We need our own under-ride robot for the dealers who fit out machining plants and parts stores. Their customers keep heavy, often oily parts in wire stillages on stands, and want them moved without a fork truck. So: a jacking robot with a turntable on top. It drives under a stillage, lifts it, carries it off and sets it down, and the stillage can keep its heading while the robot turns beneath it. Reckon on 200 a year, in project lots. I'd like parts and shop time under €15,000 each.

The stillages are 1,200 x 1,000 mm and weigh up to 1,000 kg full, with the centre of gravity up to 250 mm above the base and 100 mm off the middle. They have three base runners, 950 mm over the outer two, with undersides 460 mm above the floor. The robot goes in across the runners, through an 850 mm gap between the stand's legs. It has to catch a stillage that sits 20 mm out of place across the runners, lift it at least 25 mm clear within 10 s, and give it a quarter turn in 5 s. A code label sits in the middle of each underside, and the robot should read it. Laden, it should do 1.4 m/s, stop within 1.2 m on the level and climb 4% ramps. It runs seven hours on a charge and backs onto our floor charger by itself; that has two contacts, 60 mm apart between centres and 90 mm up.

It works indoors among people, so ISO 3691-4 applies. If the power fails, the load stays up. Someone must be able to reach the isolator with a full stillage on top, and push a dead robot away by hand. The dealers service it with hand tools and a small hoist, so keep it under 350 kg.

---

**A tonne on a robot that weighs a quarter of it**

I budget 265 kg for the robot, but run the loads at 300 kg until one is weighed. That makes 1,300 kg laden, or 12.75 kN. A load 100 mm off the middle moves the common centre by 77 mm. That offset governs castors, screws and stability.

The first question is grip. Two drive wheels at mid-length, steering by speed difference, let the robot turn on the spot. If they are fixed between four fixed castors, a ramp's foot lifts them off the floor. Sprung drive wheels fail too: to brake 1,300 kg at 1.2 m/s² on a floor with friction 0.4, the tyres must press with 3.9 kN, and springs that strong lift an empty robot of 2.9 kN off its castors. So the load itself has to press the wheels down. On each side a 20 mm steel rocker joins a drive wheel to a front castor, and a cross beam carries both rear castors. The frame stands on three 25 mm pins.

The rocker pins stand 150 mm ahead of the wheels, half way to the trailing castors' contact. Driving forwards, the rockers take 380/530 = 72% of the weight and the drive tyres half of that, 36% or 2.3 kN each. The 1.2 m/s² stop then needs friction of 1.2/(0.36 x 9.81) = 0.34, or 0.43 with the load 100 mm aft; the weight that braking shifts forward brings this last figure to about 0.40. Pins at 100 mm would give the tyres 53%, but with the load 100 mm forward only 23 mm would remain between the common centre and the pins, and the frame would nose down at 9.81 x 23/530 = 0.4 m/s². At 150 mm there are 73 mm. With the centre about 530 mm above the pins, nosing down starts at 9.81 x 73/530 = 1.35 m/s². That is with the lift up: a thin margin over the stop's 1.2, and braking down a 4% ramp, which adds 0.39, uses it up. So the robot drives with the lift up only into and out of a stand, at 0.3 m/s. Between stands it carries the load 60 mm lower. Load, carriage and table are 1,080 of the 1,300 kg, so the common centre sinks by 50 mm, and nosing down starts at 9.81 x 73/480 = 1.49. The last 20 mm of stroke stay unused, as the sagging load plate would come within about 4 mm of the shell. With the lift up, and down ramps, which are marked on its map, the robot brakes at 0.8 m/s²; on a 4% ramp that counts as 1.19. Down ramps it also keeps to 1 m/s, so it stands after 1.25 s, before the safety relay cuts the drives at 1.5 s. Of these limits the model has only the docking speed of 0.3 m/s so far; it brakes at 1.2 throughout. Should these limits fail, steel stops catch the rockers at 3 degrees, and the frame then stands on its front castors. A 4% ramp asks for 2.3 - 0.65 = 1.6 degrees.

Three pins also make a triangle with only about 180 mm to either side at the table's axis. Two stiff urethane buffers between frame and rear beam let the frame lean on both rear castors. The worst castor case is reversing with the load aft: the beam takes (150 + 77)/450 = 50%, so 3.2 kN a castor. Should the braking limits fail, a full stop down a 4% ramp with the lift up adds 1.3 x 1.59 x 530/450 = 2.4 kN to the pair, which makes 4.4 kN a castor against 4.9 rated.

Each wheel has a 750 W servo with a brake and a 20:1 reducer, which give 2.39 x 20 x 0.9 = 43 N m. A 4% ramp with 2% rolling resistance needs 765 N, or 38 N m a wheel. The stop needs 78 N m, against a peak of 125 and a reducer rated 130.

**Lifting without blocking the middle**

The label must be read from below, so the lift and the table need an open centre. That rules out a single central screw. A scissor folded to 15 degrees would need W/tan 15°, nearly four times the load, from its actuator. I take three Tr 26 x 5 lead screws on a 320 mm circle, linked by one belt to one motor, so they can't run apart.

Load, carriage and table come to 10.6 kN. At 2.03 N m a kN that is 21.5 N m; a 400 W servo with a 25:1 gearbox gives 28.6, enough for 14 kN. The belt carries 21.5/0.0306 = 700 N of its 1,600. With the load 100 mm off toward one screw, that nut takes 9.81/3 x (1 + 200/160) + 0.3 = 7.6 kN. Should the braking limits fail, a full stop down a 4% ramp, with the lift up and the load's centre 535 mm above the guides, adds 1.59 x 535/240 = 3.5 kN, which makes 11.1 of its 12. With the load off the other way a nut can be pulled, so the nuts are bolted to the lift plate through carriers. The carriers float 0.5 mm and turn 8 degrees, so each nut finds its own screw and all three bear alike. At 3.9 degrees of lead the screws hold the load without belt or brake. Three shafts in ball bushes take the side loads.

The table runs on a 115 x 240 mm crossed roller ring, which takes the tilting moment in one bearing. A full stillage has about 213 kg m² about the axis, so a quarter turn in 5 s needs 54 N m. A second 400 W servo, 20:1, with a 20-tooth pinion on a 140-tooth ring gives 160. The camera sits still inside the ring and looks up through an 80 mm window, so nothing electric turns and there is no slip ring.

**Meeting the stillage**

The load plate is 20 mm aluminium. In steel it would weigh 61 kg instead of 21, high up, out of a 350 kg limit. With the load off centre one end takes 62%, 6.0 kN, at 297 mm beyond the ring gear's boss: 1.8 kN m on a 604 x 20 section is 45 MPa, even without the 12 mm disc below. I estimate 3 to 4 mm of sag at the corners, so the two middle pads lie 2 mm lower and the stillage stands on its corners first. The pads are NBR because of the oil. Lips 964 mm apart, with sloped leads, gather the runners.

**What 200 a year and €15,000 allow**

No piece can carry a hard tool. The frame is laser-cut S235 with tabs that fit slots in a 10 mm base plate, so it jigs itself for welding. Welding pulls it, so the rails under the lift are milled level afterwards; their ends slope to let the cutter run out. Lift base and lift plate are laser-cut, ground, and bored in one set-up each. Most small round pieces are turned from bar. Nose and tail, which take the knocks, are rolled 2 mm steel. The cover over deck and flanks is one vacuum-formed ABS shell with 1.05 degrees of draft; an injection tool over a metre long would never pay. Motors, reducers, screws, bearings, castors, battery, drives and scanners are bought. Lift and table use the same type of motor, and all four castors are the same.

**Leads, stops and getting at things**

The drives stand on a plate over the frame. Four leads rise with the lift. They flex only in a hanging U of 68 mm radius, over eight times the thickest lead. A scanner looks out of a slot at each end, and stop buttons and scanner fields reach the safety relay in two channels. Up to 1 m/s the fields must allow for braking at 0.8 m/s², which takes 0.63 m plus reaction time.

Assembly goes upward: frame, rockers and beam, then the lift with its table bearing as a bench-built module on ten screws, then charging block, scanner, electrics, battery, deck, nose and tail, shell, and last the table top. A two-screw hatch in the tail opens on the isolator, fuses and a supply socket, also under a load. A switch on the tail releases the wheel brakes, and a socket takes a 24 V hand pack if the battery is dead.

**Check against the brief**

- 1,000 kg: the drives and load plate worked above hold. If the braking limits fail, castors (4.4 of 4.9 kN) and lead-screw nuts (11.1 of 12) have a tenth or less to spare, on assumed masses. Those sums, and the strength of rockers and rear beam, must be settled before release; the whole robot still needs a load test.
- Load 100 mm off centre: carried. With it forward and the lift 60 mm down, nosing down starts at 1.49 m/s², against 1.2 for the stop on the level and 1.19 down a 4% ramp; to be tested. At 1.2 down that ramp, as the model now brakes, the frame lands on its rocker stops, so the 0.8 must first be set in drives and safety relay.
- Under the runners: met, 441 mm over the lips. Gap: met, 762 mm over the side switches.
- 20 mm out of place: the lips reach 25 mm; whether a full stillage slides down them is to be tested.
- Lift clear: met, 499 - 460 = 39 mm, about 35 after sag. Time: met, 80 mm at 10 mm/s is 8 s.
- Quarter turn: about 3 s by inertia alone; to be tested with bearing friction. Keeping the heading: the table turns without end; its control is to be tested.
- Label: the view is open; reading it is to be tested.
- Speed: met, 1.57 m/s; down ramps it keeps to 1 m/s. Ramp: met at 2% rolling resistance.
- Stop: 0.82 m plus reaction time, but driving forwards with the load aft that takes friction of 0.40, all that I assume of the floor. Reversing with it aft would take about 0.49, so there too the robot must keep to 1 m/s and brake at 0.8 m/s², which is still to be set. Grip is to be tested on a dusty and an oily floor, and the tread changed if it falls short.
- Seven hours: 48 V x 40 Ah allows 274 W on average, but rolling laden at 1.4 m/s takes 255 N x 1.4 = 357 W. Steady laden driving would miss it, so the buyer must tell us the duty, and the battery be sized to it; to be tested.
- Charger: the contacts match, 60 mm apart at 90 mm; docking by itself is to be tested.
- Mass: 265 kg budgeted, 300 in the sums above; both are inside 350, to be weighed.
- ISO 3691-4: to be assessed.
- Load stays up: met, as the screws hold above a thread friction of 0.07 and I count on 0.10; the lift motor's brake holds too. Isolator in reach: met, 116 mm up behind the tail's hatch. Pushing by hand: the brakes can be released, but the force, 255 N laden plus the drag of two 20:1 reducers turning along, is to be tested.
- Hoist: the load plate takes four M10 eye bolts. Hand tools: met, but a battery change is slow. The lift must be up, the shell unscrewed and raised, and the tail taken off. That is the price of a shell without doors.
- €15,000: not costed; a priced parts list must settle it. Laser-cut weldments, the formed shell and shared bought parts serve it.

design.py (build123d, millimetres) builds the pieces and their assembly, and ends with product, the parts list, where each made piece names the folder of its shop programs. Its other words: bodies: what moves as one, the first standing still; joins: how the copies of a body hold; joints: a tree, each at 0 in the pose drawn; stops: copies that meet at the end of a range; couples: gears, screws, belts and cables; rolls: how it runs on the floor; cables: drawn only; order: each copy with the way it comes from, and how far; show: about six seconds of the product at work; along: threaded on before the wire is fixed; bends: pressed aside as the other moves; carries: the load of its use; yearly: how many are made in a year; spec: the ratings, loads, sizes and flows of such a product; drives: what moves each axis; tools: tool points with their payload. Part 1 of 5:

FILE: design.py
"""Under-ride jacking robot for 1,000 kg: two drive wheels on rockers, a three-screw lift and a turntable.
The nose points to -y, the robot's left is +x."""
import math
from collections import namedtuple
from functools import cache

from build123d import *


# ---------------------------------------------------------------- outside
HALF_WIDTH, HALF_LENGTH = 364.5, 513  # over the steel nose and tail
NOSE_FLAT, SWEEP = 92, 20  # half the flat middle; the cheeks sweep back by this angle
CREASE_R, CORNER_R = 30, 80
SKIRT_Z, SKIN_T, SKIN_END = 25, 2, 200  # the skins run on behind the flanks to SKIN_END
SHELL_WALL, SHELL_OVER, SHELL_DRAFT = 3.2, 5.5, 1.05  # draft for the forming tool
SHELL_TOP, SHELL_BEVEL, SHELL_BLEND = 305 + SHELL_WALL, 22, 12
SHELL_KNEE = SHELL_TOP - SHELL_BEVEL
BROW_LOW, BROW_HIGH, BROW_END = 249, 262, 310  # the shell's lower edge dips toward the middle of the nose
FLANK_LOW, FLANK_HIGH, FLANK_R = 225, 290, 18  # half lengths of the flank
FLANK_TOE = 59  # below this its edges run upright, where the router's gantry ends
OPENING_D, SHELL_HOLE = 636, 8
SHELL_SCREWS = [(x, y) for x in (330, -330) for y in (335, -335)]
WINDOW_Z, WINDOW_H, WINDOW_L = 215.5, 73, 196
WINDOW_END_R, WINDOW_INSET = 50, 28  # a saw cuts the window from inside and bevels its ends
PANE_PLAY, PANE_RIM, PANE_T = 1.2, 9, 6
SLOT_Z, SLOT_H, SLOT_WRAP = 161, 54, 46  # the scanner slot runs SLOT_WRAP into each corner
LAMP = [(66, 245), (101, 206), (185, 206), (205, 254)]  # along the cheek from the crease, and height
LAMP_R, LAMP_AT, LAMP_SCREWS = 4, (137, 229), 170
LENS_FLANGE, LENS_PROUD, LENS_PLAY, LENS_POCKET = (190, 58, 8), 0.5, 0.5, (130, 30, 6)
BUTTON_U, BUTTON_Z, SIDE_BUTTON = 104, 83, (316, 208)
RELEASE_KEY, MAIN_KEY = (307, 117), (322, 180)  # on the tail's right and left side: from the middle, and height
SKIRT_SCREW = (342, 62)  # it goes into a rubber mount, which gives 3 each way
COVER_GAP, COVER_HOLE, COVER_WASHER = 3, 11, (6.4, 17, 3)  # nose and tail hang from the deck so far clear of the base plate, on wide holes under DIN 6340 washers
CUP_D, CUP_DEPTH, BUTTON_HOLE = 60, 18, 22.3  # IEC 60947-5-1 panel hole
CUP_OUT = [(56, -CUP_DEPTH - 2), (CUP_D + 6, -SKIN_T - 4), (CUP_D + 6, -SKIN_T)]
CUP_IN = [(BUTTON_HOLE, -CUP_DEPTH - 2), (BUTTON_HOLE, -CUP_DEPTH), (50, -CUP_DEPTH), (CUP_D, -SKIN_T)]
RATING_PLATE, RATING_Z = (126, 54, 1), 217
RIVET_D, RIVET_HOLE, RIVETS = 3, 3.1, [(x, y) for x in (-57, 57) for y in (-21, 21)]
FORMER_W, FORMER_T, FORMER_END, SILL_Z, REAR_SILL_Z = 25, 6, 265, 118, 146  # ribs inside nose and tail, and one under each scanner slot
REAR_SLOT_Z, REAR_SLOT_H, REAR_SLOT_U = 172, 26, 125  # the rear scanner's slot runs unbroken so far along each cheek
REAR_SEAM_U = REAR_SLOT_U - REAR_SLOT_H / 2
SERVICE_AT, SERVICE_OPENING, SERVICE_COVER = (68, 97), (82, 84, 6), (122, 100)  # the hatch over the breaker box, in the tail's left cheek
SERVICE_HOLES = [(-52, 0), (52, 0)]
SOCKET_AT, SOCKET_D, SOCKET_HOLE, SOCKET_L, SOCKET_NUT = (170, 125), 16, 16.2, 15, (19, 3)  # IEC 61076-2-101 M12 socket in its right cheek
MAGNET_D, MAGNET_T = 20, 6  # they hold the flanks' lower corners to the steel skins
PLATE_BREAK, SKIN_BREAK = 0.5, 0.25  # cut edges that a hand meets are broken so much, on both faces

# ---------------------------------------------------------------- frame
BASE_Z, RIB_T, BASE_INSET = 28, 10, SKIN_T + COVER_GAP
FLOOR = BASE_Z + RIB_T
TAB_L, TAB_H, TAB_PLAY = 30, 8, 0.4
RAIL_X, RAIL_W, RAIL_H, RAIL_TABS = 187.5, 20, 35.5, (-150, 150)
RAIL_GAP, RAIL_RUNOUT = 2.5, 12  # room for the cutter that levels the welded rails
RIB_Y, RIB_HALF, RIB_LOW, RIB_HIGH, RIB_TABS = 240, 355, 42, 72, (-130, 130)
REAR_RAIL_L, REAR_RAIL_Y = 160, RIB_Y - RAIL_GAP - RAIL_W / 2  # it carries the lift base behind the rear lead screw
TAIL_RIB_X, TAIL_RIB_H, TAIL_Y, TAIL_RIB_TAB = 100, 56, 465, 360
SKIRT_LUG, SKIRT_TAB = (26, 36, 18), 12  # reach from its rubber mount, height, width of its foot
BULKHEAD_HALF, BULKHEAD_LOW, BULKHEAD_TOP, BULKHEAD_GAP = 358, 52, 192, 4
BULKHEAD_HOLES = [(side * x, 27) for x in (138, 325) for side in (1, -1)]  # along the cross rib, and height on it
HATCH_R, HATCH_LAP, HATCH_T = 37, 20, 3  # the opening under the lift's belt, about its wheels, and its cover
HATCH_HOLES = [(41, 183), (-41, 183), (110, 62), (-110, 62), (160, -160), (-156, -125), (86, -213), (-30, -196)]
CLEARANCE = {3: 3.4, 4: 4.5, 5: 5.5, 6: 6.6, 8: 9, 10: 11}  # ISO 273 medium
PITCH = {3: 0.5, 4: 0.7, 5: 0.8, 6: 1, 8: 1.25, 10: 1.5}

# ---------------------------------------------------------------- running gear
WHEEL_D, WHEEL_W, WHEEL_X, RIM_D = 200, 60, 320, 170
AXLE_Z, TYRE_BORE = WHEEL_D / 2, RIM_D + 0.04  # the primer's film lies between tread and hub
HUB_PILOT, HUB_BOLTS, HUB_WEB = 40, 58, 12
HUB_OUT = [(RIM_D, -WHEEL_W / 2, 1), (RIM_D, WHEEL_W / 2, 1)]
HUB_IN = [(154, -WHEEL_W / 2, 1), (154, 0, 3), (HUB_PILOT, 0, 0.5), (HUB_PILOT, HUB_WEB, 0.5), (154, HUB_WEB, 3), (154, WHEEL_W / 2, 1)]
CASTOR_X, CASTOR_Y, CASTOR_H, CASTOR_WELL = 220, 340, 120, 174
CASTOR_D, CASTOR_W, CASTOR_TRAIL, CASTOR_TOP, CASTOR_BOLTS = 75, 22, 40, (90, 90, 6), 75
CASTOR_TRACK, CASTOR_CROWN, CASTOR_AXLE = 35, 1.5, 12  # twin wheels roll round each other as the castor swivels
PIVOT_Y, PIVOT_Z, PIN_D, PIN_PLAY, LUG_R, LUG_TAB_Y = (CASTOR_TRAIL - CASTOR_Y) / 2, 95, 25, 0.03, 28, -200
LUG_HEEL, TIE_H, TIE_NOTCH, TIE_TAB = LUG_R + 4, 30, 12, 42  # a tie joins each pair of lugs to the rail, and dips under the rocker
BUSH_OD, BUSH_L, BUSH_FLANGE, BUSH_WALL = 28, 21.5, 35, 1.5  # ISO 3547 flanged bush
BOSS_D, BOSS_L, BOSS_HOLE = 44, 86, 44.3
BOSS_OUT = [(BOSS_D, -BOSS_L / 2, 1), (BOSS_D, BOSS_L / 2, 1)]
LUG_GAP = BOSS_L + 2 * BUSH_WALL + 1
LUG_FACE = LUG_GAP / 2 + RIB_T
BOSS_X = RAIL_X + RAIL_W / 2 + RAIL_GAP + LUG_FACE
KEEPER_T, KEEPER_SLOT, KEEPER_BITE, KEEPER_HOLES = 5, 5.4, 4, [(-18, -23), (18, -23)]
PIN_OUT = [(PIN_D - PIN_PLAY, 0.5 - LUG_FACE, 1), (PIN_D - PIN_PLAY, LUG_FACE + 12, 1)]
ARM_T, ROCKER_X, ROCKER_R, ROCKER_BELLY, ROCKER_TOP = 20, 277, 62, 62, 156
CASTOR_PLATE, BEAM_PAD = (114, 110), 100
ROCKER_SWING, BEAM_SWING = 3, 1.5  # steel stops end both; the foot of a 5% slope asks 2.1 of a rocker, a 5 mm step 0.5 of the beam
BEAM_BUFFER, BEAM_SQUEEZE, BUFFER_SEAT = (50, 20), 0.1, 54  # the frame leans on the beam through two stiff buffers, and so stands on four points
BUFFER_SEAT_Z = CASTOR_H + BEAM_SQUEEZE - BEAM_BUFFER[1] - RIB_T
ROCKER_STOP_Y, ROCKER_STOP_W = -75, 85
BLOCK_W = 50
DRIVE_TILT, REDUCER_PILOT, REDUCER_BOLTS, MOTOR_X, MOTOR_Y = 7, 80, 102, 244, 78
REDUCER_ANGLES, WHEEL_RATIO = range(30, 360, 60), 20
# servo motors: square, pilot, bolt circle, screw, shaft, shaft length, lengths of stator, brake and encoder
MOTOR_750 = (80, 70, 90, 6, 19, 35, 92, 34, 24)
MOTOR_400 = (60, 50, 70, 4, 14, 30, 76, 30, 22)
MOTOR_FLANGE = 8

# ---------------------------------------------------------------- lift (heights with the lift down)
STROKE, OVERRUN = 80, 0.5
PLATE_T, PLATE_STOCK = 14.5, 0.25  # lift base and lift plate are ground flat on both faces
BED_Z = FLOOR + RAIL_H
BED_TOP = BED_Z + PLATE_T
BED_BOLTS = [(x, y) for x in (RAIL_X, -RAIL_X) for y in (-200, -150, 135, 163)] + [(x, REAR_RAIL_Y) for x in (50, -50)]
SCREW_R, SCREW_ANGLES, SCREW_D, LEAD = 160, (90, 210, 330), 26, 5  # ISO 2904 Tr 26 x 5: at 3.9 degrees of lead the screws hold the load without belt or brake
SCREW_SHOULDER, SCREW_TOP, JOURNAL, SCREW_END = 120, 298, 20, 17
BEARING_OD, BEARING_W = 47, 14  # 7204 BE
HOUSING_PILOT, HOUSING_BOLTS, HOUSING_FLANGE = 56, 74, 10
BEARING_SEAT = SCREW_SHOULDER - 2 * BEARING_W - BED_TOP
CLIP_GROOVE, CLIP_SLOT, CLIP_T = 49.5, 1.85, 1.75  # DIN 472
HOUSING_OUT = [(HOUSING_PILOT - 0.04, -5, 0.5), (HOUSING_PILOT - 0.04, 0), (88, 0, 0.5), (88, HOUSING_FLANGE, 0.5), (60, HOUSING_FLANGE, 1), (60, 38, 1)]
HOUSING_IN = [(42, -5, 0.5), (42, BEARING_SEAT), (BEARING_OD, BEARING_SEAT), (BEARING_OD, 38, 0.5)]
NUT_Z, NUT_D, NUT_L, NUT_FLANGE, NUT_T, NUT_BOLTS = 134, 40, 70, 62, 12, 51  # DIN 69051 flange
LIFT_PLATE_Z, LIFT_PLATE_R = 244.5, 222
LIFT_PLATE_TOP = LIFT_PLATE_Z + PLATE_T
CARRIER_L, CARRIER_PILOT, CARRIER_BOLTS, CARRIER_ANGLES = LIFT_PLATE_Z - NUT_Z - NUT_T, 36, 50, (60, 120, 240, 300)
CARRIER_FLOAT, CARRIER_TURN = 0.5, 8  # each nut finds its screw's axis, and is turned in slots, half a belt tooth each way, until it bears
CARRIER_SEAT, CARRIER_SLOT = CARRIER_PILOT + 2 * CARRIER_FLOAT, 6 + 2 * CARRIER_FLOAT
CARRIER_OUT = [(NUT_FLANGE, 0, 0.5), (NUT_FLANGE, CARRIER_L, 0.5), (CARRIER_PILOT - 0.04, CARRIER_L), (CARRIER_PILOT - 0.04, CARRIER_L + 4, 0.5)]
CARRIER_IN = [(NUT_D, 0, 0.5), (NUT_D, 62), (29, 62), (29, CARRIER_L + 4, 0.5)]
GUIDE_R, GUIDE_ANGLES, GUIDE_D, GUIDE_SINK, GUIDE_TAP = 150, (0, 120, 240), 25, 4, 22
GUIDE_SEAT = GUIDE_D + 0.02
SLEEVE_D, SLEEVE_L, SLEEVE_FLANGE, SLEEVE_T, SLEEVE_BOLTS, SEAL_SUNK = 40, 59, 62, 8, 51, 1.2  # flanged ball bush LMF25
COLUMN_L, COLUMN_PILOT, COLUMN_BOLTS = LIFT_PLATE_Z - OVERRUN - SLEEVE_T - BED_TOP, 38, 52
COLUMN_SINK = (11, 6.5)  # the screws' heads lie in the lift base, clear of the belt
COLUMN_OUT = [(COLUMN_PILOT - 0.04, -4, 0.5), (COLUMN_PILOT - 0.04, 0), (SLEEVE_FLANGE, 0, 0.5), (SLEEVE_FLANGE, COLUMN_L, 0.5)]
COLUMN_SEAT, COLUMN_STOP = 54, 60  # depth of the bush's seat, and of the collar that ends the stroke
COLUMN_IN = [(32, -4, 0.5), (32, COLUMN_L - COLUMN_STOP), (26, COLUMN_L - COLUMN_STOP), (26, COLUMN_L - COLUMN_SEAT), (SLEEVE_D, COLUMN_L - COLUMN_SEAT), (SLEEVE_D, COLUMN_L, 0.5)]
STOP_WASHER = (10.5, 28, 4)  # DIN 6340
GUIDE_L = SLEEVE_T + COLUMN_STOP + STROKE + 2 * OVERRUN + GUIDE_SINK
LIFT_MOTOR, LIFT_RATIO = (38, -180), 25  # off the middle, so that every pulley has six teeth or more in the belt
Gearbox = namedtuple("Gearbox", "size length pilot bolts shaft collar key")
LIFT_GEARBOX, TABLE_GEARBOX, SHAFT_L = Gearbox(60, 74, 40, 52, 14, 8, 20), Gearbox(70, 80, 52, 70, 16, 10, 25), 28
KEY_W, KEY_L, KEY_SUNK, KEYWAY = 5, 20, 3, 2.3  # DIN 6885 A
BELT_PITCH, BELT_TEETH, BELT_W, BELT_Z, BELT_BACK, BELT_LAND = 8, 140, 30, 52, 1.55, 0.69  # HTD 8M
PULLEY_TEETH, PULLEY_TOP = 24, BED_TOP - LIFT_GEARBOX.collar
IDLER_D, IDLER_HUB, IDLER_GRIP = 70, 40, 32  # left-hand screws put it in the belt's slack run
IDLER_THROW, IDLER_SET = 9, 60  # its eccentric hub is turned and clamped from below, through the belt's hatch
PULLEY_R = PULLEY_TEETH * BELT_PITCH / (2 * math.pi)
SENSOR_D, SENSOR_L, LIMIT_X, BRACKET_T, LIMIT_FOOT = 12, 45, 52, 3, [(22, -10), (22, 10)]
SENSOR_HOLE, LIMIT_SLOT = SENSOR_D + 0.5, 6
LIMIT_HEIGHTS = [NUT_Z - BED_TOP, NUT_Z + NUT_T + STROKE - BED_TOP]  # each switch trips as the leading edge of the nut's flange reaches its axis
LIMIT_GAP, HOME_GAP = 2.6, 1.5  # a limit switch sees the nut's steel flange up to 3.2, and the aluminium carrier only under 2
CLAMP, CLAMP_R, CLAMP_ANGLE, CLAMP_SCREWS = (88, 10, 15), 205, -55, 70  # three of them hold the leads that rise with the lift
CLAMP_WAYS, CLAMP_BITE = {"motor": (21, 8), "encoder": (7, 6), "camera": (-7, 6), "home": (-21, 4)}, 0.5  # place and cable
LOOP_R, LOOP_WELL = 68, 160  # these leads hang side by side in a U, which sinks into the lift base's opening by half the stroke
LOOP_GUIDE, LOOP_FOOT, LOOP_FOOT_R = (CLAMP[0], 30, 112), [(21, -20), (21, 20)], 10  # width, foot, height; one stands on the base, one hangs from the plate
LOOP_CLAMPS = (102, 65)  # from the foot of the standing and of the hanging guide

# ---------------------------------------------------------------- turntable
RING_BORE, RING_OD, RING_W, RING_INNER, RING_OUTER, RING_BOLTS = 115, 240, 28, 139, 217, 12  # crossed roller ring
SEAT_T, SEAT_PILOT = 3, 100
SEAT_OUT = [(SEAT_PILOT - 0.04, -4, 0.5), (SEAT_PILOT - 0.04, 0), (160, 0, 0.5), (160, SEAT_T, 0.5), (RING_BORE - 0.02, SEAT_T), (RING_BORE - 0.02, SEAT_T + 4, 0.5)]
RING_Z = LIFT_PLATE_TOP + SEAT_T
MODULE, GEAR_TEETH, PINION_TEETH, TOOTH_W, BACKLASH, TABLE_RATIO = 2, 140, 20, 20, 0.1, 20
GEAR_LIP, GEAR_H, GEAR_BOSS, FLAG_R = 8, 22, 272, 131  # the boss reaches under the load plate
GEAR_Z = RING_Z + RING_W - GEAR_LIP
GEAR_OUT = [(MODULE * (GEAR_TEETH + 2), 0), (MODULE * (GEAR_TEETH + 2), TOOTH_W), (GEAR_BOSS, TOOTH_W), (GEAR_BOSS, GEAR_H, 0.5)]
GEAR_IN = [(RING_OD, 0, 0.5), (RING_OD, GEAR_LIP), (195, GEAR_LIP, 0.5), (195, GEAR_H, 0.5)]
PINION_R, PINION_ANGLE = MODULE * (GEAR_TEETH + PINION_TEETH) / 2, 40
PINION_HUB = GEAR_Z - LIFT_PLATE_TOP - TABLE_GEARBOX.collar
PINION_OUT = [(32, 0, 0.5), (32, PINION_HUB), (MODULE * (PINION_TEETH + 2), PINION_HUB), (MODULE * (PINION_TEETH + 2), PINION_HUB + TOOTH_W)]
PINION_IN = [(TABLE_GEARBOX.shaft, 0, 0.5), (TABLE_GEARBOX.shaft, SHAFT_L + 0.5), (22, SHAFT_L + 0.5), (22, PINION_HUB + TOOTH_W, 0.5)]
MOTOR_PLATE, MOTOR_PLATE_HOLES = (70, 120, 8), [(x, y) for x in (-6, 22) for y in (-49, 49)]
CAMERA, CAMERA_SCREWS, CAMERA_CABLE, CAMERA_WINDOW = (50, 44, 34), [(-18, -15), (18, 15)], (-38, 0), 80
GLAND_D, GLAND_PITCH = 12, 1.5  # EN 62444 cable gland M12 x 1.5
DISC_D, DISC_T, DISC_BOLTS = 620, 12, (310, 550)
DISC_Z = GEAR_Z + GEAR_H
DISC_SCREW_ANGLES, DOWEL_ANGLES, DOWEL_D = range(15, 360, 60), (45, 225), 8
DOWEL_PRESS, DOWEL_FIT = DOWEL_D - 0.02, DOWEL_D + 0.03
DOWEL_FLOAT = 1  # the first dowel locates the disc; the second only clocks it, in a radial slot that gives so much each way
DRUM_D, DRUM_H, DRUM_T, DRUM_BOLTS, DRUM_FLANGE = 460, 95, 1.5, 434, (410, 3)
LOAD_PLATE, LOAD_T, NOTCH, LOAD_OPENING = (604, 816), 20, (126, 114, 102), 260  # the notch: half widths at mouth and floor, depth
LOAD_TOP = DISC_Z + DISC_T + LOAD_T
EYE_HOLES = [(x, y) for x in (-260, 260) for y in (-230, 230)]  # for DIN 580 M10 eye bolts, to hoist the table top or the whole robot
STAND_X, STAND_Y, STAND_T, STAND_W, STAND_H, FOOT_T = 233, 380, 8, 95, 55, 10  # a corner bracket's upright and foot
CORNER_FOOT, CORNER_FOOT_HOLES = (108, -34, 28), [(-35, -21), (35, -21), (-22, 17), (22, 17)]  # width, from, to
CORNER_TOP, CORNER_PAD, LIP = (110, -16, 122), (104, 6, 100), (65, 20, 32)
LIP_LEAD, LIP_ANGLE = 21, 41  # for a stillage whose base runners are 950 wide: they are gathered from 25 aside
GUSSET_FOOT, GUSSET_REACH, GUSSET_R = 20, 82, 42
BLOCK_PLATE, BLOCK_SPAN, BLOCK_HOLES = (108, 84), 64, [(x, y) for x in (-35, 35) for y in (-12, 12)]
BLOCK_PAD, PAD_T = (60, 64), 10
BLOCK_PAD_T = PAD_T - 2  # a stillage stands on the corners first, and on all six pads from half load

# ---------------------------------------------------------------- electrics and their supports
SHELF_Z, SHELF_T, SHELF_IN, SHELF_END = 195, 5, 236, 228
SHELF_TOP = SHELF_Z + SHELF_T
SHELF_TAIL = (272, 330, 340)  # an arm beside the battery, for the tail's junction box: from, to, and its end
BUFFER_D, BUFFER_H, BUFFER_STUD = 20, 20, 9
DECK_T, DECK_TOP = 6, SHELL_TOP - SHELL_WALL - BUFFER_H
DECK_Z = DECK_TOP - DECK_T
DECK_RESTS = [(0, -472), (0, 472)]
GUARD_D, GUARD_T, GUARD_Z, GUARD_H = DRUM_D + 10, 2, 205, 95  # it keeps the cables off the drum, and drips out of the lift
DRIP_RIM = (OPENING_D + 8, OPENING_D + 32, BUFFER_H)  # it closes the gap between deck and shell
POST_AF, POST_STUD, UPPER_STUD, POST_TAP = 17, RIB_T, 14, 12
POSTS = [(x, y) for x in (340, -340) for y in (-205, 205)]
TRAY_Z, TRAY_T, TRAY_POSTS = 157, 6, [(-130, 270), (130, 270), (-62, 422), (62, 422)]
BATTERY, BATTERY_Y, BATTERY_EARS = (480, 196, 110), 338, [(x, y) for x in (-254, 254) for y in (-55, 55)]
BATTERY_R, BATTERY_GAP = 6, 5
BREAKER, BREAKER_AT, BREAKER_SCREWS = (70, 50, 88), (TAIL_RIB_X + RIB_T / 2, 418, 52), [(12, 12), (36, 32)]  # from its corner on the left tail rib
BREAKER_IN, BREAKER_IN_Y = {"plus": 18, "minus": 44}, 34  # plugs on its top
BREAKER_OUT = {"plus": (14, 58, 16), "minus": (14, 38, 16), "logic": (32, 80, 9), "precharge": (32, 69, 9)}  # on its side: y, z, diameter
SCANNER_Y, SCANNER_Z, SCANNER_PLATE = -428, 67, (156, 96, 6)
SCANNER_STUDS, SCANNER_SCREWS = [(-66, 0), (66, -32), (66, 32)], [(x, y) for x in (-40, 40) for y in (-36, 36)]
SHROUD_Y, SHROUD_HALF, SHROUD_LEG, SHROUD_X, SHROUD_HOLE_Z = -360, 132, 28, 118, 95
GROMMET_HOLE, SHELF_HOLE = 20, (-84, -300)
REAR_BASE, REAR_HOOD, REAR_Y, REAR_SCREWS = (60, 60, 50), (50, 36), 478, [(-22, 8), (22, 8)]  # the rear scanner hangs from a shelf in the tail
REAR_SHELF, REAR_PLUG = (80, 60), (-12, 14)  # the plug: along the scanner's side, and under the shelf
CLIP_U, CLIP_Z, CLIP_EYE, RISER = 205, 97, 6, (328, 350)  # the buttons' leads follow the skins, clear of the castors, and rise in the corners
CHARGE_BLOCK, CHARGE_Z, CHARGE_SCREWS = (160, 64, 37), 90, [(x, y) for x in (-70, 70) for y in (-20, 20)]
CONTACT, CONTACT_X, CONTACT_SINK, CONTACT_R = (44, 36, 15), 30, 12, 6
SPACER_D, SPACER_HOLE, SPACER_L = 10, 10.2, CHARGE_BLOCK[2] - CONTACT_SINK  # sleeves keep the screws' force off the plastic
LUG_T, WASHER = 1.5, (6.4, 12, 1.6)  # ISO 7089 M6
BOARD, BOARD_T, BOARD_AT, STANDOFF = (120, 70), 1.6, (0, -290), 10
BOARD_HOLES = [(x, y) for x in (-55, 55) for y in (-30, 30)]
BOARD_PLUGS = {"supply": (-40, -26), "controller": (-20, -26), "radio": (0, -26), "relay": (20, -26), "signal": (40, -26), "left lamp": (35, 24), "right lamp": (-35, 24)}
LAMP_BOARD, LAMP_LEDS, LED_STEP, LAMP_PLUG = (184, 40), 6, 18, (0, -9)
AERIALS, AERIAL_STUD = [(345, -75), (-345, -75)], 12
PLUG_H, UNIT_FOOT, UNIT_EAR = 6, 2, 12
# units on the electrics plate: size, and their plugs (x, y, diameter)
SERVO_DRIVE = (120, 72, 30), {"supply": (-44, 0, 16), "bus a": (-22, -14, 11), "bus b": (-22, 14, 11), "safe a": (-2, -18, 11), "safe b": (-2, 18, 11),
                              "encoder": (18, 0, 13), "motor": (44, 0, 16)}
CONTROLLER = (180, 110, 38), {name: (-75 + 30 * (k % 6), 30 - 50 * (k // 6), 13) for k, name in enumerate(
    ("right bus", "scanner", "supply", "signal", "camera", "left bus", "radio", "gyro", "relay", "low", "high", "home"))}
CONVERTER = (100, 60, 26), {"plus": (38, -14, 9), "minus": (38, 14, 9), "out": (-36, 0, 12)}
SAFETY_RELAY = (112, 50, 30), {name: (-48 + 16 * (k % 7), 13 - 26 * (k // 7), 10) for k, name in enumerate(
    ("tail", "sounder", "right drives", "left drives", "supply", "scanner", "precharge", "front stop", "start", "side stop", "controller", "mirror", "coil", "chopper"))}
TAIL_BOX = (70, 40, 22), {"relay": (-24, 0, 14), "scanner": (0, -10, 10), "release": (24, -8, 10), "socket": (24, 8, 10), "stop": (8, 12, 10)}
SOUNDER = (44, 44, 24), {"supply": (-14, 0, 9)}
RADIO = (70, 50, 22), {"right": (-22, 14, 8), "left": (0, 14, 8), "data": (-4, -12, 12), "supply": (22, -4, 10)}
GYRO = (36, 32, 16), {"data": (0, 0, 10)}
CONTACTOR = (90, 44, 30), {"in": (34, 0, 16), "out": (-34, 0, 16), "coil": (0, -10, 10), "mirror": (0, 10, 10)}
PRECHARGE = (50, 26, 18), {"control": (-16, 0, 9), "out": (0, 0, 9), "in": (16, 0, 9)}
CHOPPER = (80, 44, 22), {"supply": (-28, 0, 15), "fault": (-8, -4, 9)}
BUS_BLOCK = (110, 56, 22), {"plus": (-44, -16, 16), "minus": (44, -16, 16), "logic": (-20, -16, 9), "precharge": (0, -16, 9), "chopper": (20, -16, 15),
                            "lift": (-42, 14, 15), "right wheel": (-16, 14, 15), "left wheel": (16, 14, 15), "table": (42, 14, 15)}
UNIT_PLACES = {  # x, y and turn
    "left wheel": (282, 136, 90), "right wheel": (-282, 136, 90), "table": (282, -136, -90), "lift": (-282, -136, -90),
    "controller": (0, -405, 0), "converter": (-195, -372, 0), "relay": (-168, -304, 0), "radio": (-290, -250, 0), "gyro": (-130, -258, 0),
    "contactor": (190, -376, 0), "bus": (172, -290, 0), "precharge": (190, -336, 0),
    "chopper": (260, 0, 90), "sounder": (-260, 0, 90), "tail": (-301, 285, 90)}
UNITS = {"left wheel": SERVO_DRIVE, "right wheel": SERVO_DRIVE, "table": SERVO_DRIVE, "lift": SERVO_DRIVE, "controller": CONTROLLER, "converter": CONVERTER,
         "relay": SAFETY_RELAY, "radio": RADIO, "gyro": GYRO, "contactor": CONTACTOR, "bus": BUS_BLOCK, "precharge": PRECHARGE,
         "chopper": CHOPPER, "sounder": SOUNDER, "tail": TAIL_BOX}

LOW = (Align.CENTER, Align.CENTER, Align.MIN)
HIGH = (Align.CENTER, Align.CENTER, Align.MAX)
CUT = Mode.SUBTRACT
FLIP = Rot(180, 0, 0)
SIDES = (1, -1)  # left, right


# ================================================================ helpers
def polar(r, angle):
    return r * math.cos(math.radians(angle)), r * math.sin(math.radians(angle))


def circle_of(d, angles=(45, 135, 225, 315)):
    return [polar(d / 2, a) for a in angles]


def square_of(side):
    return [(x * side / 2, y * side / 2) for x in SIDES for y in SIDES]


def at(origin, z=(0, 0, 1), x=None):
    return Plane(origin=origin, z_dir=z, x_dir=x).location


def spots(points, z=0, place=Location(), down=False):
    """Places on a face at height z; down turns them over, for what goes in from below."""
    return [place * Pos(x, y, z) * (FLIP if down else Location()) for x, y in points]


def radial(r, angle, z=0):
    return Rot(0, 0, angle) * Pos(r, 0, z)


def moved_to(place, points):
    return [tuple((place * Pos(x, y)).position)[:2] for x, y in points]


def section(outside, inside=None):
    """Both sides of a turned piece as (radius, z), bottom to top, from rows of (diameter, z, chamfer)."""
    inside = inside or [(0, outside[0][1]), (0, outside[-1][1])]
    rows = [*outside, *inside[::-1]]
    corners = [Vector(row[0] / 2, row[1]) for row in rows]
    sides = [], []
    for k, (row, corner) in enumerate(zip(rows, corners)):
        neighbours = corners[k - 1], corners[(k + 1) % len(rows)]
        points = [corner + (n - corner).normalized() * row[2] for n in neighbours] if len(row) > 2 else [corner]
        sides[k >= len(outside)].extend((p.X, p.Y) for p in points)
    return sides[0], sides[1][::-1]


def profile(outside, inside=None):
    outer, inner = section(outside, inside)
    with BuildSketch(Plane.XZ) as half:
        Polygon(*outer, *inner[::-1], align=None)
    return half.sketch


def through(points, d):
    """Holes along z, right through the piece that is being built."""
    with Locations(*points):
        Cylinder(d / 2, 1000, mode=CUT)


def tapped(places, d, depth):
    """Blind threads; the tap drill goes three pitches deeper."""
    core, deep = d - PITCH[d], depth + 3 * PITCH[d]
    with Locations(*places):
        Cylinder(d / 2, depth, align=HIGH, mode=CUT)
        Cylinder(core / 2, deep, align=HIGH, mode=CUT)
        with Locations((0, 0, -deep)):
            Cone(0, core / 2, 0.3 * core, align=HIGH, mode=CUT)


def countersunk(places, d, depth):
    """For ISO 10642 screws."""
    with Locations(*places):
        CounterSinkHole(CLEARANCE[d] / 2, 1.12 * d, depth, 90)


def bored(points, d, z, way=1):
    """Through bores with a lead-in at the face z, which looks up (way 1) or down (-1)."""
    through(points, d)
    with Locations(*spots(points, z, down=way < 0)):
        Cone(d / 2, d / 2 + 0.5, 0.5, align=HIGH, mode=CUT)


def break_plate(plate):
    """All edges of both faces of the plate that is being built."""
    chamfer(plate.edges().filter_by(Plane.XY), PLATE_BREAK)


def break_skin(sheet):
    """All edges between the faces of the skin that is being built and its narrow cut faces."""
    cuts = sheet.faces().filter_by(lambda face: face.area < SKIN_T * face.outer_wire().length)
    rims = set((sheet.faces() - cuts).edges())
    chamfer([edge for edge in cuts.edges() if edge in rims], SKIN_BREAK)


def tabs(places, length=TAB_L):
    """Locating tabs under a rib's edge, in its sketch."""
    with Locations(*[(x, -TAB_H / 2) for x in places]):
        Rectangle(length, TAB_H)


def stop_height(face_z, arm, swing):
    """Over the base plate: where a level face meets a stop whose edge is arm from the pivot, when it has swung."""
    angle = math.radians(swing)
    return PIVOT_Z + (face_z - PIVOT_Z) / math.cos(angle) - arm * math.tan(angle) - FLOOR


def round_off(sketch, corners, radius):
    fillet([v for v in sketch.vertices() if any(math.dist((v.X, v.Y), c) < 0.01 for c in corners)], radius)


def both_sides(half):
    """A whole outline from its half on +x."""
    return [*half, *[(-x, y) for x, y in half[::-1]]]


def plan_corners(grow=0):
    """The crease and the shoulder of the body's outline, grown outward."""
    flat = NOSE_FLAT + grow * math.tan(math.radians(SWEEP / 2))
    return (flat, HALF_LENGTH + grow), (HALF_WIDTH + grow, HALF_LENGTH + grow - (HALF_WIDTH + grow - flat) * math.tan(math.radians(SWEEP)))


@cache
def plan(grow=0, z=0):
    """The body seen from above, grown outward from the steel skins."""
    (x0, y0), (x1, y1) = plan_corners(grow)
    with BuildSketch(Plane.XY.offset(z)) as outline:
        Polygon(*both_sides([(x0, -y0), (x1, -y1), (x1, y1), (x0, y0)]), align=None)
        fillet([v for v in outline.vertices() if abs(v.X) > x1 - 1], CORNER_R + grow)
        fillet([v for v in outline.vertices() if abs(v.X) < x0 + 1], max(CREASE_R + grow, 5))
    return outline.sketch


def cheek(side, u, z, depth=0):
    """A place on the nose's cheek, u from the crease, with z pointing out of it."""
    return Pos(side * NOSE_FLAT, -HALF_LENGTH) * Rot(0, 0, side * SWEEP) * Pos(side * u, depth, z) * Rot(90, 0, 0)


def skin_side(side, y, z):
    """A place on the nose's side, y ahead of the middle, with z pointing out of it."""
    return at((side * HALF_WIDTH, -y, z), (side, 0, 0), (0, side, 0))


def shell_grow(z):
    """How far the shell's upright wall stands outside the steel skins at this height."""
    return SHELL_OVER + (SHELL_KNEE - z) * math.tan(math.radians(SHELL_DRAFT))


def unit_place(name):
    x, y, turn = UNIT_PLACES[name]
    return Pos(x, y, SHELF_TOP) * Rot(0, 0, turn)


def unit_holes(unit):
    (length, width, _), _ = unit
    x = (length + UNIT_EAR) / 2
    return [(-x, 8 - width / 2), (x, width / 2 - 8)]


def belt_runs(wheels):
    """The straight runs of a belt that goes anticlockwise round wheels (x, y, radius; negative on its back): start, end, heading."""
    runs = []
    for (x0, y0, r0), (x1, y1, r1) in zip(wheels, wheels[1:] + wheels[:1]):
        heading = math.atan2(y1 - y0, x1 - x0) - math.asin((r1 - r0) / math.hypot(x1 - x0, y1 - y0))
        out = Vector(math.sin(heading), -math.cos(heading))
        runs.append((Vector(x0, y0) + out * r0, Vector(x1, y1) + out * r1, heading))
    return runs


def belt_stretches(wheels):
    """The pitch line as (length, start, heading, radius or 0): each wheel's wrap, then the run that leaves it."""
    runs, stretches = belt_runs(wheels), []
    for k, (start, end, heading) in enumerate(runs):
        r, (_, arrival, before) = wheels[k][2], runs[k - 1]
        wrap = (heading - before) * math.copysign(1, r) % math.tau
        stretches += [(wrap * abs(r), arrival, before, r), ((end - start).length, start, heading, 0)]
    return stretches


def belt_wheels():
    """The three screws and the motor, with the idler pushed in until the belt is taut."""
    screws = [(*polar(SCREW_R, a), PULLEY_R) for a in SCREW_ANGLES]
    motor, last = Vector(*LIFT_MOTOR), Vector(*screws[2][:2])
    slack, taut = 70, 0
    for _ in range(30):
        out = (slack + taut) / 2
        idler = (motor + last) / 2 + (last - motor).normalized().rotate(Axis.Z, -90) * out
        wheels = [*screws[:2], (*LIFT_MOTOR, PULLEY_R), (idler.X, idler.Y, -IDLER_D / 2 - BELT_BACK), screws[2]]
        if sum(s[0] for s in belt_stretches(wheels)) < BELT_TEETH * BELT_PITCH:
            slack = out
        else:
            taut = out
    return wheels


BELT_WHEELS = belt_wheels()
BELT_LINE = belt_stretches(BELT_WHEELS)
IDLER = BELT_WHEELS[3][:2]
IDLER_ANGLE = math.degrees(math.atan2(BELT_WHEELS[4][1] - LIFT_MOTOR[1], BELT_WHEELS[4][0] - LIFT_MOTOR[0])) - 90
IDLER_PLACE = Pos(*IDLER) * Rot(0, 0, IDLER_ANGLE)  # the belt pushes it along x
IDLER_BOLT = polar(IDLER_THROW, IDLER_SET)


def belt_point(s, out=0):
    """The point s along the belt and out from its pitch line."""
    s %= sum(stretch[0] for stretch in BELT_LINE)
    for length, start, heading, r in BELT_LINE:
        if s <= length:
            break
        s -= length
    normal = Vector(math.sin(heading), -math.cos(heading))
    if not r:
        return start + Vector(math.cos(heading), math.sin(heading)) * s + normal * out
    return start - normal * r + normal.rotate(Axis.Z, math.degrees(s / r)) * (r + out)


def pulley_place(k):
    """Wheel k of the belt, turned so that its grooves take the belt's teeth."""
    x, y, _ = BELT_WHEELS[k]
    tooth = belt_point(math.ceil(sum(s[0] for s in BELT_LINE[:2 * k]) / BELT_PITCH) * BELT_PITCH)
    return Pos(x, y) * Rot(0, 0, math.degrees(math.atan2(tooth.Y - y, tooth.X - x)))


def toothed(teeth, z):
    """A spur gear's outline: 20 degree involutes, a tooth on +x."""
    r, pressure = MODULE * teeth / 2, math.radians(20)
    base, root, tip, blend = r * math.cos(pressure), r - 1.25 * MODULE, r + MODULE, 0.3 * MODULE

    def half_width(radius):
        a = math.acos(min(base / radius, 1))
        return math.degrees((math.pi * MODULE / 2 - BACKLASH) / (2 * r) + math.tan(pressure) - pressure - math.tan(a) + a)

    radii = [root + blend, (root + blend + tip) / 2, tip]
    flank = [(root, half_width(radii[0]) + math.degrees(0.8 * blend / root)), *[(radius, half_width(radius)) for radius in radii]]
    edges = []
    for k in range(teeth):
        turn = 360 * k / teeth
        rising, falling = ([polar(radius, turn + way * a) for radius, a in flank] for way in (-1, 1))
        edges += [Edge.make_line(*rising[:2]), Edge.make_three_point_arc(*rising[1:]), Edge.make_line(rising[3], falling[3]),
                  Edge.make_three_point_arc(*falling[:0:-1]), Edge.make_line(falling[1], falling[0]), Edge.make_line(falling[0], polar(root, turn + 360 / teeth - flank[0][1]))]
    return Pos(0, 0, z) * Face(Wire(edges))


# ---------------------------------------------------------------- places that several pieces share
BACK = Rot(0, 0, 180)
UP = Pos(0, 0, STROKE)
TABLE = UP * Rot(0, 0, 90)
SCREW_PLACES = [radial(SCREW_R, a) for a in SCREW_ANGLES]
GUIDE_PLACES = [radial(GUIDE_R, a) for a in GUIDE_ANGLES]
PINION_PLACE = radial(PINION_R, PINION_ANGLE)
LIMIT_PLACE = Pos(LIMIT_X, SCREW_R, BED_TOP)
HOME_SENSOR = polar(FLAG_R, 180)
CLAMP_PLACE = radial(CLAMP_R, CLAMP_ANGLE) * Rot(0, 0, 90)
LOOP_PLACES = [radial(LOOP_R + CLAMP[1], CLAMP_ANGLE, BED_TOP), UP * radial(LOOP_R + CLAMP[1], CLAMP_ANGLE + 180, LIFT_PLATE_Z) * FLIP]
CLAMP_HOLES = [(side * CLAMP_SCREWS / 2, 0) for side in SIDES]
CASTORS = [(x * CASTOR_X, y * CASTOR_Y) for y in (-1, 1) for x in SIDES]
CORNER_PLACES = [Rot(0, 0, turn) * Pos(side * STAND_X, STAND_Y) for turn in (0, 180) for side in SIDES]
BLOCK_PLACES = [Rot(0, 0, turn) * Pos(STAND_X, 0) for turn in (0, 180)]
STAND_HOLES = [p for place in CORNER_PLACES for p in moved_to(place, CORNER_FOOT_HOLES)] + [p for place in BLOCK_PLACES for p in moved_to(place, BLOCK_HOLES)]
DISC_HOLES = [p for d in DISC_BOLTS for p in circle_of(d, [22.5 + 45 * k for k in range(8)])]
RING_ANGLES = range(0, 360, 360 // RING_BOLTS)
SIX = range(0, 360, 60)
FORMER_HOLES = [p for side in SIDES for p in (tuple(cheek(side, 60, 0, SKIN_T + FORMER_W / 2).position)[:2], (side * (HALF_WIDTH - SKIN_T - FORMER_W / 2), -FORMER_END - 25))]
COVER_HOLES = FORMER_HOLES + moved_to(BACK, FORMER_HOLES)
ROCKER_STOPS, LUG_TIES = ([Pos(side * (RAIL_X + RAIL_W / 2), y, FLOOR) * Rot(0, 0, 90 - 90 * side) for side in SIDES] for y in (ROCKER_STOP_Y, PIVOT_Y + LUG_HEEL + RIB_T / 2))
SKIRT_LUGS = [Pos(side * (HALF_WIDTH - SKIN_T - BUFFER_H), way * SKIRT_SCREW[0], FLOOR) * Rot(0, 0, 90 - 90 * side) for way in (-1, 1) for side in SIDES]  # x points outward
SHROUD_FEET, SHROUD_TOPS = ([(side * SHROUD_X, SHROUD_Y + way * 17) for side in SIDES] for way in (1, -1))
UNIT_HOLES = [p for name, unit in UNITS.items() for p in moved_to(unit_place(name), unit_holes(unit))]
NOSE_BUTTONS = [cheek(-1, BUTTON_U, BUTTON_Z), cheek(1, BUTTON_U, BUTTON_Z), skin_side(1, *SIDE_BUTTON)]
TAIL_BUTTONS = [BACK * NOSE_BUTTONS[1]]
SKIRT_HOLES = [skin_side(side, *SKIRT_SCREW) for side in SIDES]
RATING = at((0, -HALF_LENGTH, RATING_Z), (0, -1, 0), (1, 0, 0))
PIVOTS = [*[at((side * BOSS_X, PIVOT_Y, PIVOT_Z), (side, 0, 0), (0, side, 0)) for side in SIDES], at((0, CASTOR_Y, PIVOT_Z), (0, 1, 0), (-1, 0, 0))]


# ================================================================ covers
@cache
def shell_form(inset=0, bottom=SKIRT_Z):
    """The solid under the shell's outer face, or under a face inset from it."""
    slip = inset * math.tan(math.radians(22.5))
    with BuildPart() as form:
        loft([plan(shell_grow(bottom) - inset, bottom), plan(SHELL_OVER - inset, SHELL_KNEE - slip), plan(SHELL_OVER - SHELL_BEVEL - slip, SHELL_TOP - inset)], ruled=True)
        fillet([e for e in form.edges() if e.bounding_box().size.Z < 0.01 and e.center().Z > bottom + 1], SHELL_BLEND - inset)
    return form.part


def flank_y(z):
    return FLANK_LOW + (FLANK_HIGH - FLANK_LOW) * (z - FLANK_TOE) / (BROW_HIGH - FLANK_TOE)


def brow_z(x):
    return BROW_LOW + (BROW_HIGH - BROW_LOW) * max(abs(x) - NOSE_FLAT, 0) / (BROW_END - NOSE_FLAT)


WINDOW_X = HALF_WIDTH + shell_grow(WINDOW_Z) - SHELL_WALL  # the flank's inner face
WINDOW_RUN = WINDOW_L - 2 * math.sqrt(WINDOW_END_R ** 2 - (WINDOW_INSET + SHELL_WALL) ** 2)


def make_shell():
    with BuildPart() as arch:  # the opening for the nose or the tail
        with BuildSketch(Plane.YZ) as side_view:
            Polygon((FLANK_LOW, 0), (600, 0), (600, BROW_HIGH), (FLANK_HIGH, BROW_HIGH), (FLANK_LOW, FLANK_TOE), align=None)
            round_off(side_view, [(FLANK_HIGH, BROW_HIGH)], FLANK_R)
        extrude(amount=400, both=True)
        with BuildSketch(Plane.XZ):
            Polygon(*both_sides([(420, -10), (420, brow_z(420)), (NOSE_FLAT, BROW_LOW)]), align=None)
        extrude(amount=-700, mode=Mode.INTERSECT)
    outside, inside = shell_form(), shell_form(SHELL_WALL, SKIRT_Z - 5)
    with BuildPart() as shell:
        add(outside)
        add(inside, mode=CUT)
        with Locations(Location(), BACK):
            add(arch.part, mode=CUT)
        with BuildSketch(Plane.XY.offset(WINDOW_Z)):
            with Locations(*[(side * (WINDOW_X - WINDOW_INSET), 0) for side in SIDES]):
                SlotCenterToCenter(WINDOW_RUN, 2 * WINDOW_END_R, rotation=90)
        extrude(amount=WINDOW_H / 2, both=True, mode=CUT)
        through([(0, 0)], OPENING_D)
        through(SHELL_SCREWS, SHELL_HOLE)
    return shell.part


PANE = (WINDOW_L - 2 * PANE_PLAY, WINDOW_H - PANE_PLAY)


def make_pane():
    with BuildPart() as pane:
        with BuildSketch():
            RectangleRounded(PANE[0] + 2 * PANE_RIM, PANE[1] + 2 * PANE_RIM, 5)
        extrude(amount=SHELL_WALL - PANE_T)
        with BuildSketch():
            RectangleRounded(*PANE, 1)
        extrude(amount=SHELL_WALL)
    return pane.part


@cache
def skin():
    """The rolled sheet of nose and tail."""
    outside, inside = plan(), plan(-SKIN_T)
    with BuildPart() as sheet:
        with BuildSketch(Plane.XY.offset(SKIRT_Z)):
            add(outside)
            add(inside, mode=CUT)
            with Locations((0, -SKIN_END)):
                Rectangle(1000, 400, align=(Align.CENTER, Align.MAX), mode=Mode.INTERSECT)
        extrude(amount=DECK_Z - SKIRT_Z)
        with Locations(NOSE_BUTTONS[1]):
            Cylinder(CUP_D / 2, 10, mode=CUT)
        with Locations(*SKIRT_HOLES):
            Cylinder(COVER_HOLE / 2, 10, mode=CUT)
    return sheet.part


def lamp_outline(side, grow=0):
    """The lamp's window about the middle of its board."""
    with BuildSketch() as window:
        Polygon(*[(side * (u - LAMP_AT[0]), z - LAMP_AT[1]) for u, z in LAMP[::side]], align=None)
        fillet(window.vertices(), LAMP_R)
        if grow:
            offset(amount=grow)
    return window.sketch


CORNER_CENTRE = Vector(HALF_WIDTH - CORNER_R, CORNER_R * math.tan(math.radians(45 - SWEEP / 2)) - plan_corners()[1][1])


def between_corners(z):
    """The nose's front, up to where the corners begin."""
    edge = CORNER_CENTRE + polar(2 * CORNER_R, SWEEP - 90)
    with BuildSketch(Plane.XY.offset(z)) as front:
        Polygon(*both_sides([(edge.X, -600), (edge.X, edge.Y), (CORNER_CENTRE.X, CORNER_CENTRE.Y)]), align=None)
    return front.sketch


def make_nose():  # the band over the scanner slot is rolled apart and welded in, its seams ground flush
    sheet, front = skin(), between_corners(SLOT_Z - SLOT_H / 2)
    middle, shy = CORNER_R - SKIN_T / 2, SLOT_H / 5
    aim = SWEEP + math.degrees((SLOT_WRAP - shy) / middle)
    with BuildPart() as nose:
        add(sheet)
        extrude(front, DECK_Z, dir=(0, 0, 1), mode=CUT)
        for side in SIDES:  # the slot's round ends
            with BuildSketch(Plane(Pos(side * CORNER_CENTRE.X, CORNER_CENTRE.Y, SLOT_Z) * Rot(0, 0, side * aim) * Pos(side * (shy - SLOT_H), -middle) * Rot(90, 0, 0))):
                SlotOverall(2 * SLOT_H, SLOT_H)
            extrude(amount=20, both=True, mode=CUT)
        with Locations(*NOSE_BUTTONS[::2]):
            Cylinder(CUP_D / 2, 10, mode=CUT)
        break_skin(nose)
    return nose.part


def make_lamp_panel():
    sheet, front = skin(), between_corners(SLOT_Z + SLOT_H / 2)
    lamps = [cheek(side, *LAMP_AT) * lamp_outline(side) for side in SIDES]
    with BuildPart() as panel:
        add(sheet)
        extrude(front, DECK_Z, dir=(0, 0, 1), mode=Mode.INTERSECT)
        for lamp in lamps:
            extrude(lamp, 5, both=True, mode=CUT)
        break_skin(panel)
        with Locations(*spots(RIVETS, place=RATING)):
            Cylinder(RIVET_HOLE / 2, 10, mode=CUT)
    return panel.part

CHARGE_WINDOW = (CHARGE_BLOCK[0] + 8, CHARGE_BLOCK[1] + 8, 6)


def between_slot_ends(z):
    """The tail's middle, up to where the round ends of its scanner slot begin."""
    seam = [cheek(1, REAR_SEAM_U, 0, depth).position for depth in (-100, 10)]
    with BuildSketch(Plane.XY.offset(z)) as middle:
        Polygon(*both_sides([(p.X, p.Y) for p in seam]), align=None)
    return middle.sketch


def make_tail_panel():  # like the lamp panel, it is rolled apart and welded in over the slot
    sheet, middle = skin(), between_slot_ends(REAR_SLOT_Z + REAR_SLOT_H / 2)
    with BuildPart() as panel:
        add(sheet)
        extrude(middle, DECK_Z, dir=(0, 0, 1), mode=Mode.INTERSECT)
        break_skin(panel)
    return panel.part


def make_tail():  # its rear face, with the window for the charging block, the scanner's slot and the service hatch
    sheet, middle, service = skin(), between_slot_ends(REAR_SLOT_Z - REAR_SLOT_H / 2), cheek(-1, *SERVICE_AT)
    with BuildPart() as tail:
        add(sheet)
        extrude(middle, DECK_Z, dir=(0, 0, 1), mode=CUT)
        with BuildSketch(Plane.XZ.offset(HALF_LENGTH)):
            with Locations((0, CHARGE_Z)):
                RectangleRounded(*CHARGE_WINDOW)
        extrude(amount=5, both=True, mode=CUT)
        for side in SIDES:  # the slot's round ends
            with BuildSketch(Plane(cheek(side, 0, REAR_SLOT_Z))):
                SlotOverall(2 * REAR_SLOT_U, REAR_SLOT_H)
            extrude(amount=5, both=True, mode=CUT)
        with BuildSketch(Plane(service)):
            RectangleRounded(*SERVICE_OPENING)
        extrude(amount=5, both=True, mode=CUT)
        break_skin(tail)
        with Locations(*spots(SERVICE_HOLES, place=service)):  # the clinch nuts need a square edge
            Cylinder(CLINCH_HOLE / 2, 10, mode=CUT)
        with Locations(skin_side(1, *RELEASE_KEY), skin_side(-1, *MAIN_KEY)):
            Cylinder(BUTTON_HOLE / 2, 10, mode=CUT)
        with Locations(cheek(1, *SOCKET_AT)):
            Cylinder(SOCKET_HOLE / 2, 10, mode=CUT)
    return tail.part


def make_scanner_shelf():
    """About the rear scanner's axis; its edge at -y is welded to the tail."""
    with BuildPart() as shelf:
        with BuildSketch() as face:
            with Locations((0, REAR_Y + SKIN_T - HALF_LENGTH)):
                Rectangle(*REAR_SHELF, align=(Align.CENTER, Align.MIN))
            fillet(face.vertices().group_by(Axis.Y)[-1], 8)
        extrude(amount=-FORMER_T)
        through(REAR_SCREWS, CLEARANCE[4])
    return shelf.part


def make_former():
    outside, inside = plan(-SKIN_T), plan(-SKIN_T - FORMER_W)
    with BuildPart() as former:
        with BuildSketch():
            add(outside)
            add(inside, mode=CUT)
            with Locations((0, -FORMER_END)):
                Rectangle(1000, 400, align=(Align.CENTER, Align.MAX), mode=Mode.INTERSECT)
            with Locations((0, -BATTERY_Y)):  # relief for the battery's corners
                RectangleRounded(BATTERY[0] + 2 * BATTERY_GAP, BATTERY[1] + 2 * BATTERY_GAP, BATTERY_R + BATTERY_GAP, mode=CUT)
        extrude(amount=FORMER_T)
        through(FORMER_HOLES, 6)
    return former.part


def make_button_cup():
    with BuildPart() as cup:
        revolve(profile(CUP_OUT, CUP_IN), Axis.Z)
    return cup.part


LAMP_HOLES = [(side * LAMP_SCREWS / 2, 0) for side in SIDES]


def lens(side):
    """z = 0 is the skin's inner face."""
    window = lamp_outline(side, -LENS_PLAY)
    with BuildPart() as body:
        with BuildSketch():
            RectangleRounded(*LENS_FLANGE[:2], 6)
        extrude(amount=-LENS_FLANGE[2])
        extrude(window, SKIN_T + LENS_PROUD, dir=(0, 0, 1))
        with BuildSketch(Plane.XY.offset(-LENS_FLANGE[2])):  # room for the LEDs
            RectangleRounded(*LENS_POCKET[:2], 6)
        extrude(amount=LENS_POCKET[2], mode=CUT)
        through(LAMP_HOLES, 3)
    return body.part


def make_left_lens():
    return lens(1)


def make_right_lens():
    left = lens(1)
    with BuildPart() as right:
        add(left)
        mirror(about=Plane.YZ, mode=Mode.REPLACE)
    return right.part


def flat_plate(length, width, thickness, radius, holes=(), d=0):
    with BuildPart() as plate:
        with BuildSketch():
            RectangleRounded(length, width, radius)
        extrude(amount=thickness)
        if holes:
            through(holes, d)
    return plate.part


def make_lamp_board():
    return flat_plate(*LAMP_BOARD, BOARD_T, 3, LAMP_HOLES, 3.2)


def make_distribution_board():
    return flat_plate(*BOARD, BOARD_T, 3, BOARD_HOLES, 3.2)


def make_rating_plate():
    return flat_plate(*RATING_PLATE, 3, RIVETS, RIVET_HOLE)


def make_service_cover():
    return flat_plate(*SERVICE_COVER, SKIN_T, 8, SERVICE_HOLES, CLEARANCE[6])


# ================================================================ frame
LUG_XS = [side * (BOSS_X + way * (LUG_GAP + RIB_T) / 2) for side in SIDES for way in (-1, 1)]
BEAM_LUG_YS = [CASTOR_Y + way * (LUG_GAP + RIB_T) / 2 for way in (-1, 1)]
SKIRT_FOOT, SKIRT_TAP = SKIRT_LUG[2] / 2 - SKIRT_LUG[0], 14


def hatch(grow=0):
    """Round the belt's pulleys, and round its idler as far as that swings."""
    corners = [wheel[:2] for wheel in BELT_WHEELS]
    corners[3] = moved_to(IDLER_PLACE, [(IDLER_THROW, 0)])[0]
    with BuildSketch() as opening:
        Polygon(*corners, align=None)
        offset(amount=HATCH_R + grow)
    return opening.sketch


def make_belt_cover():
    outline = hatch(HATCH_LAP)
    with BuildPart() as cover:
        extrude(outline, HATCH_T)
        break_plate(cover)
        countersunk(spots(HATCH_HOLES, down=True), 4, HATCH_T)
    return cover.part
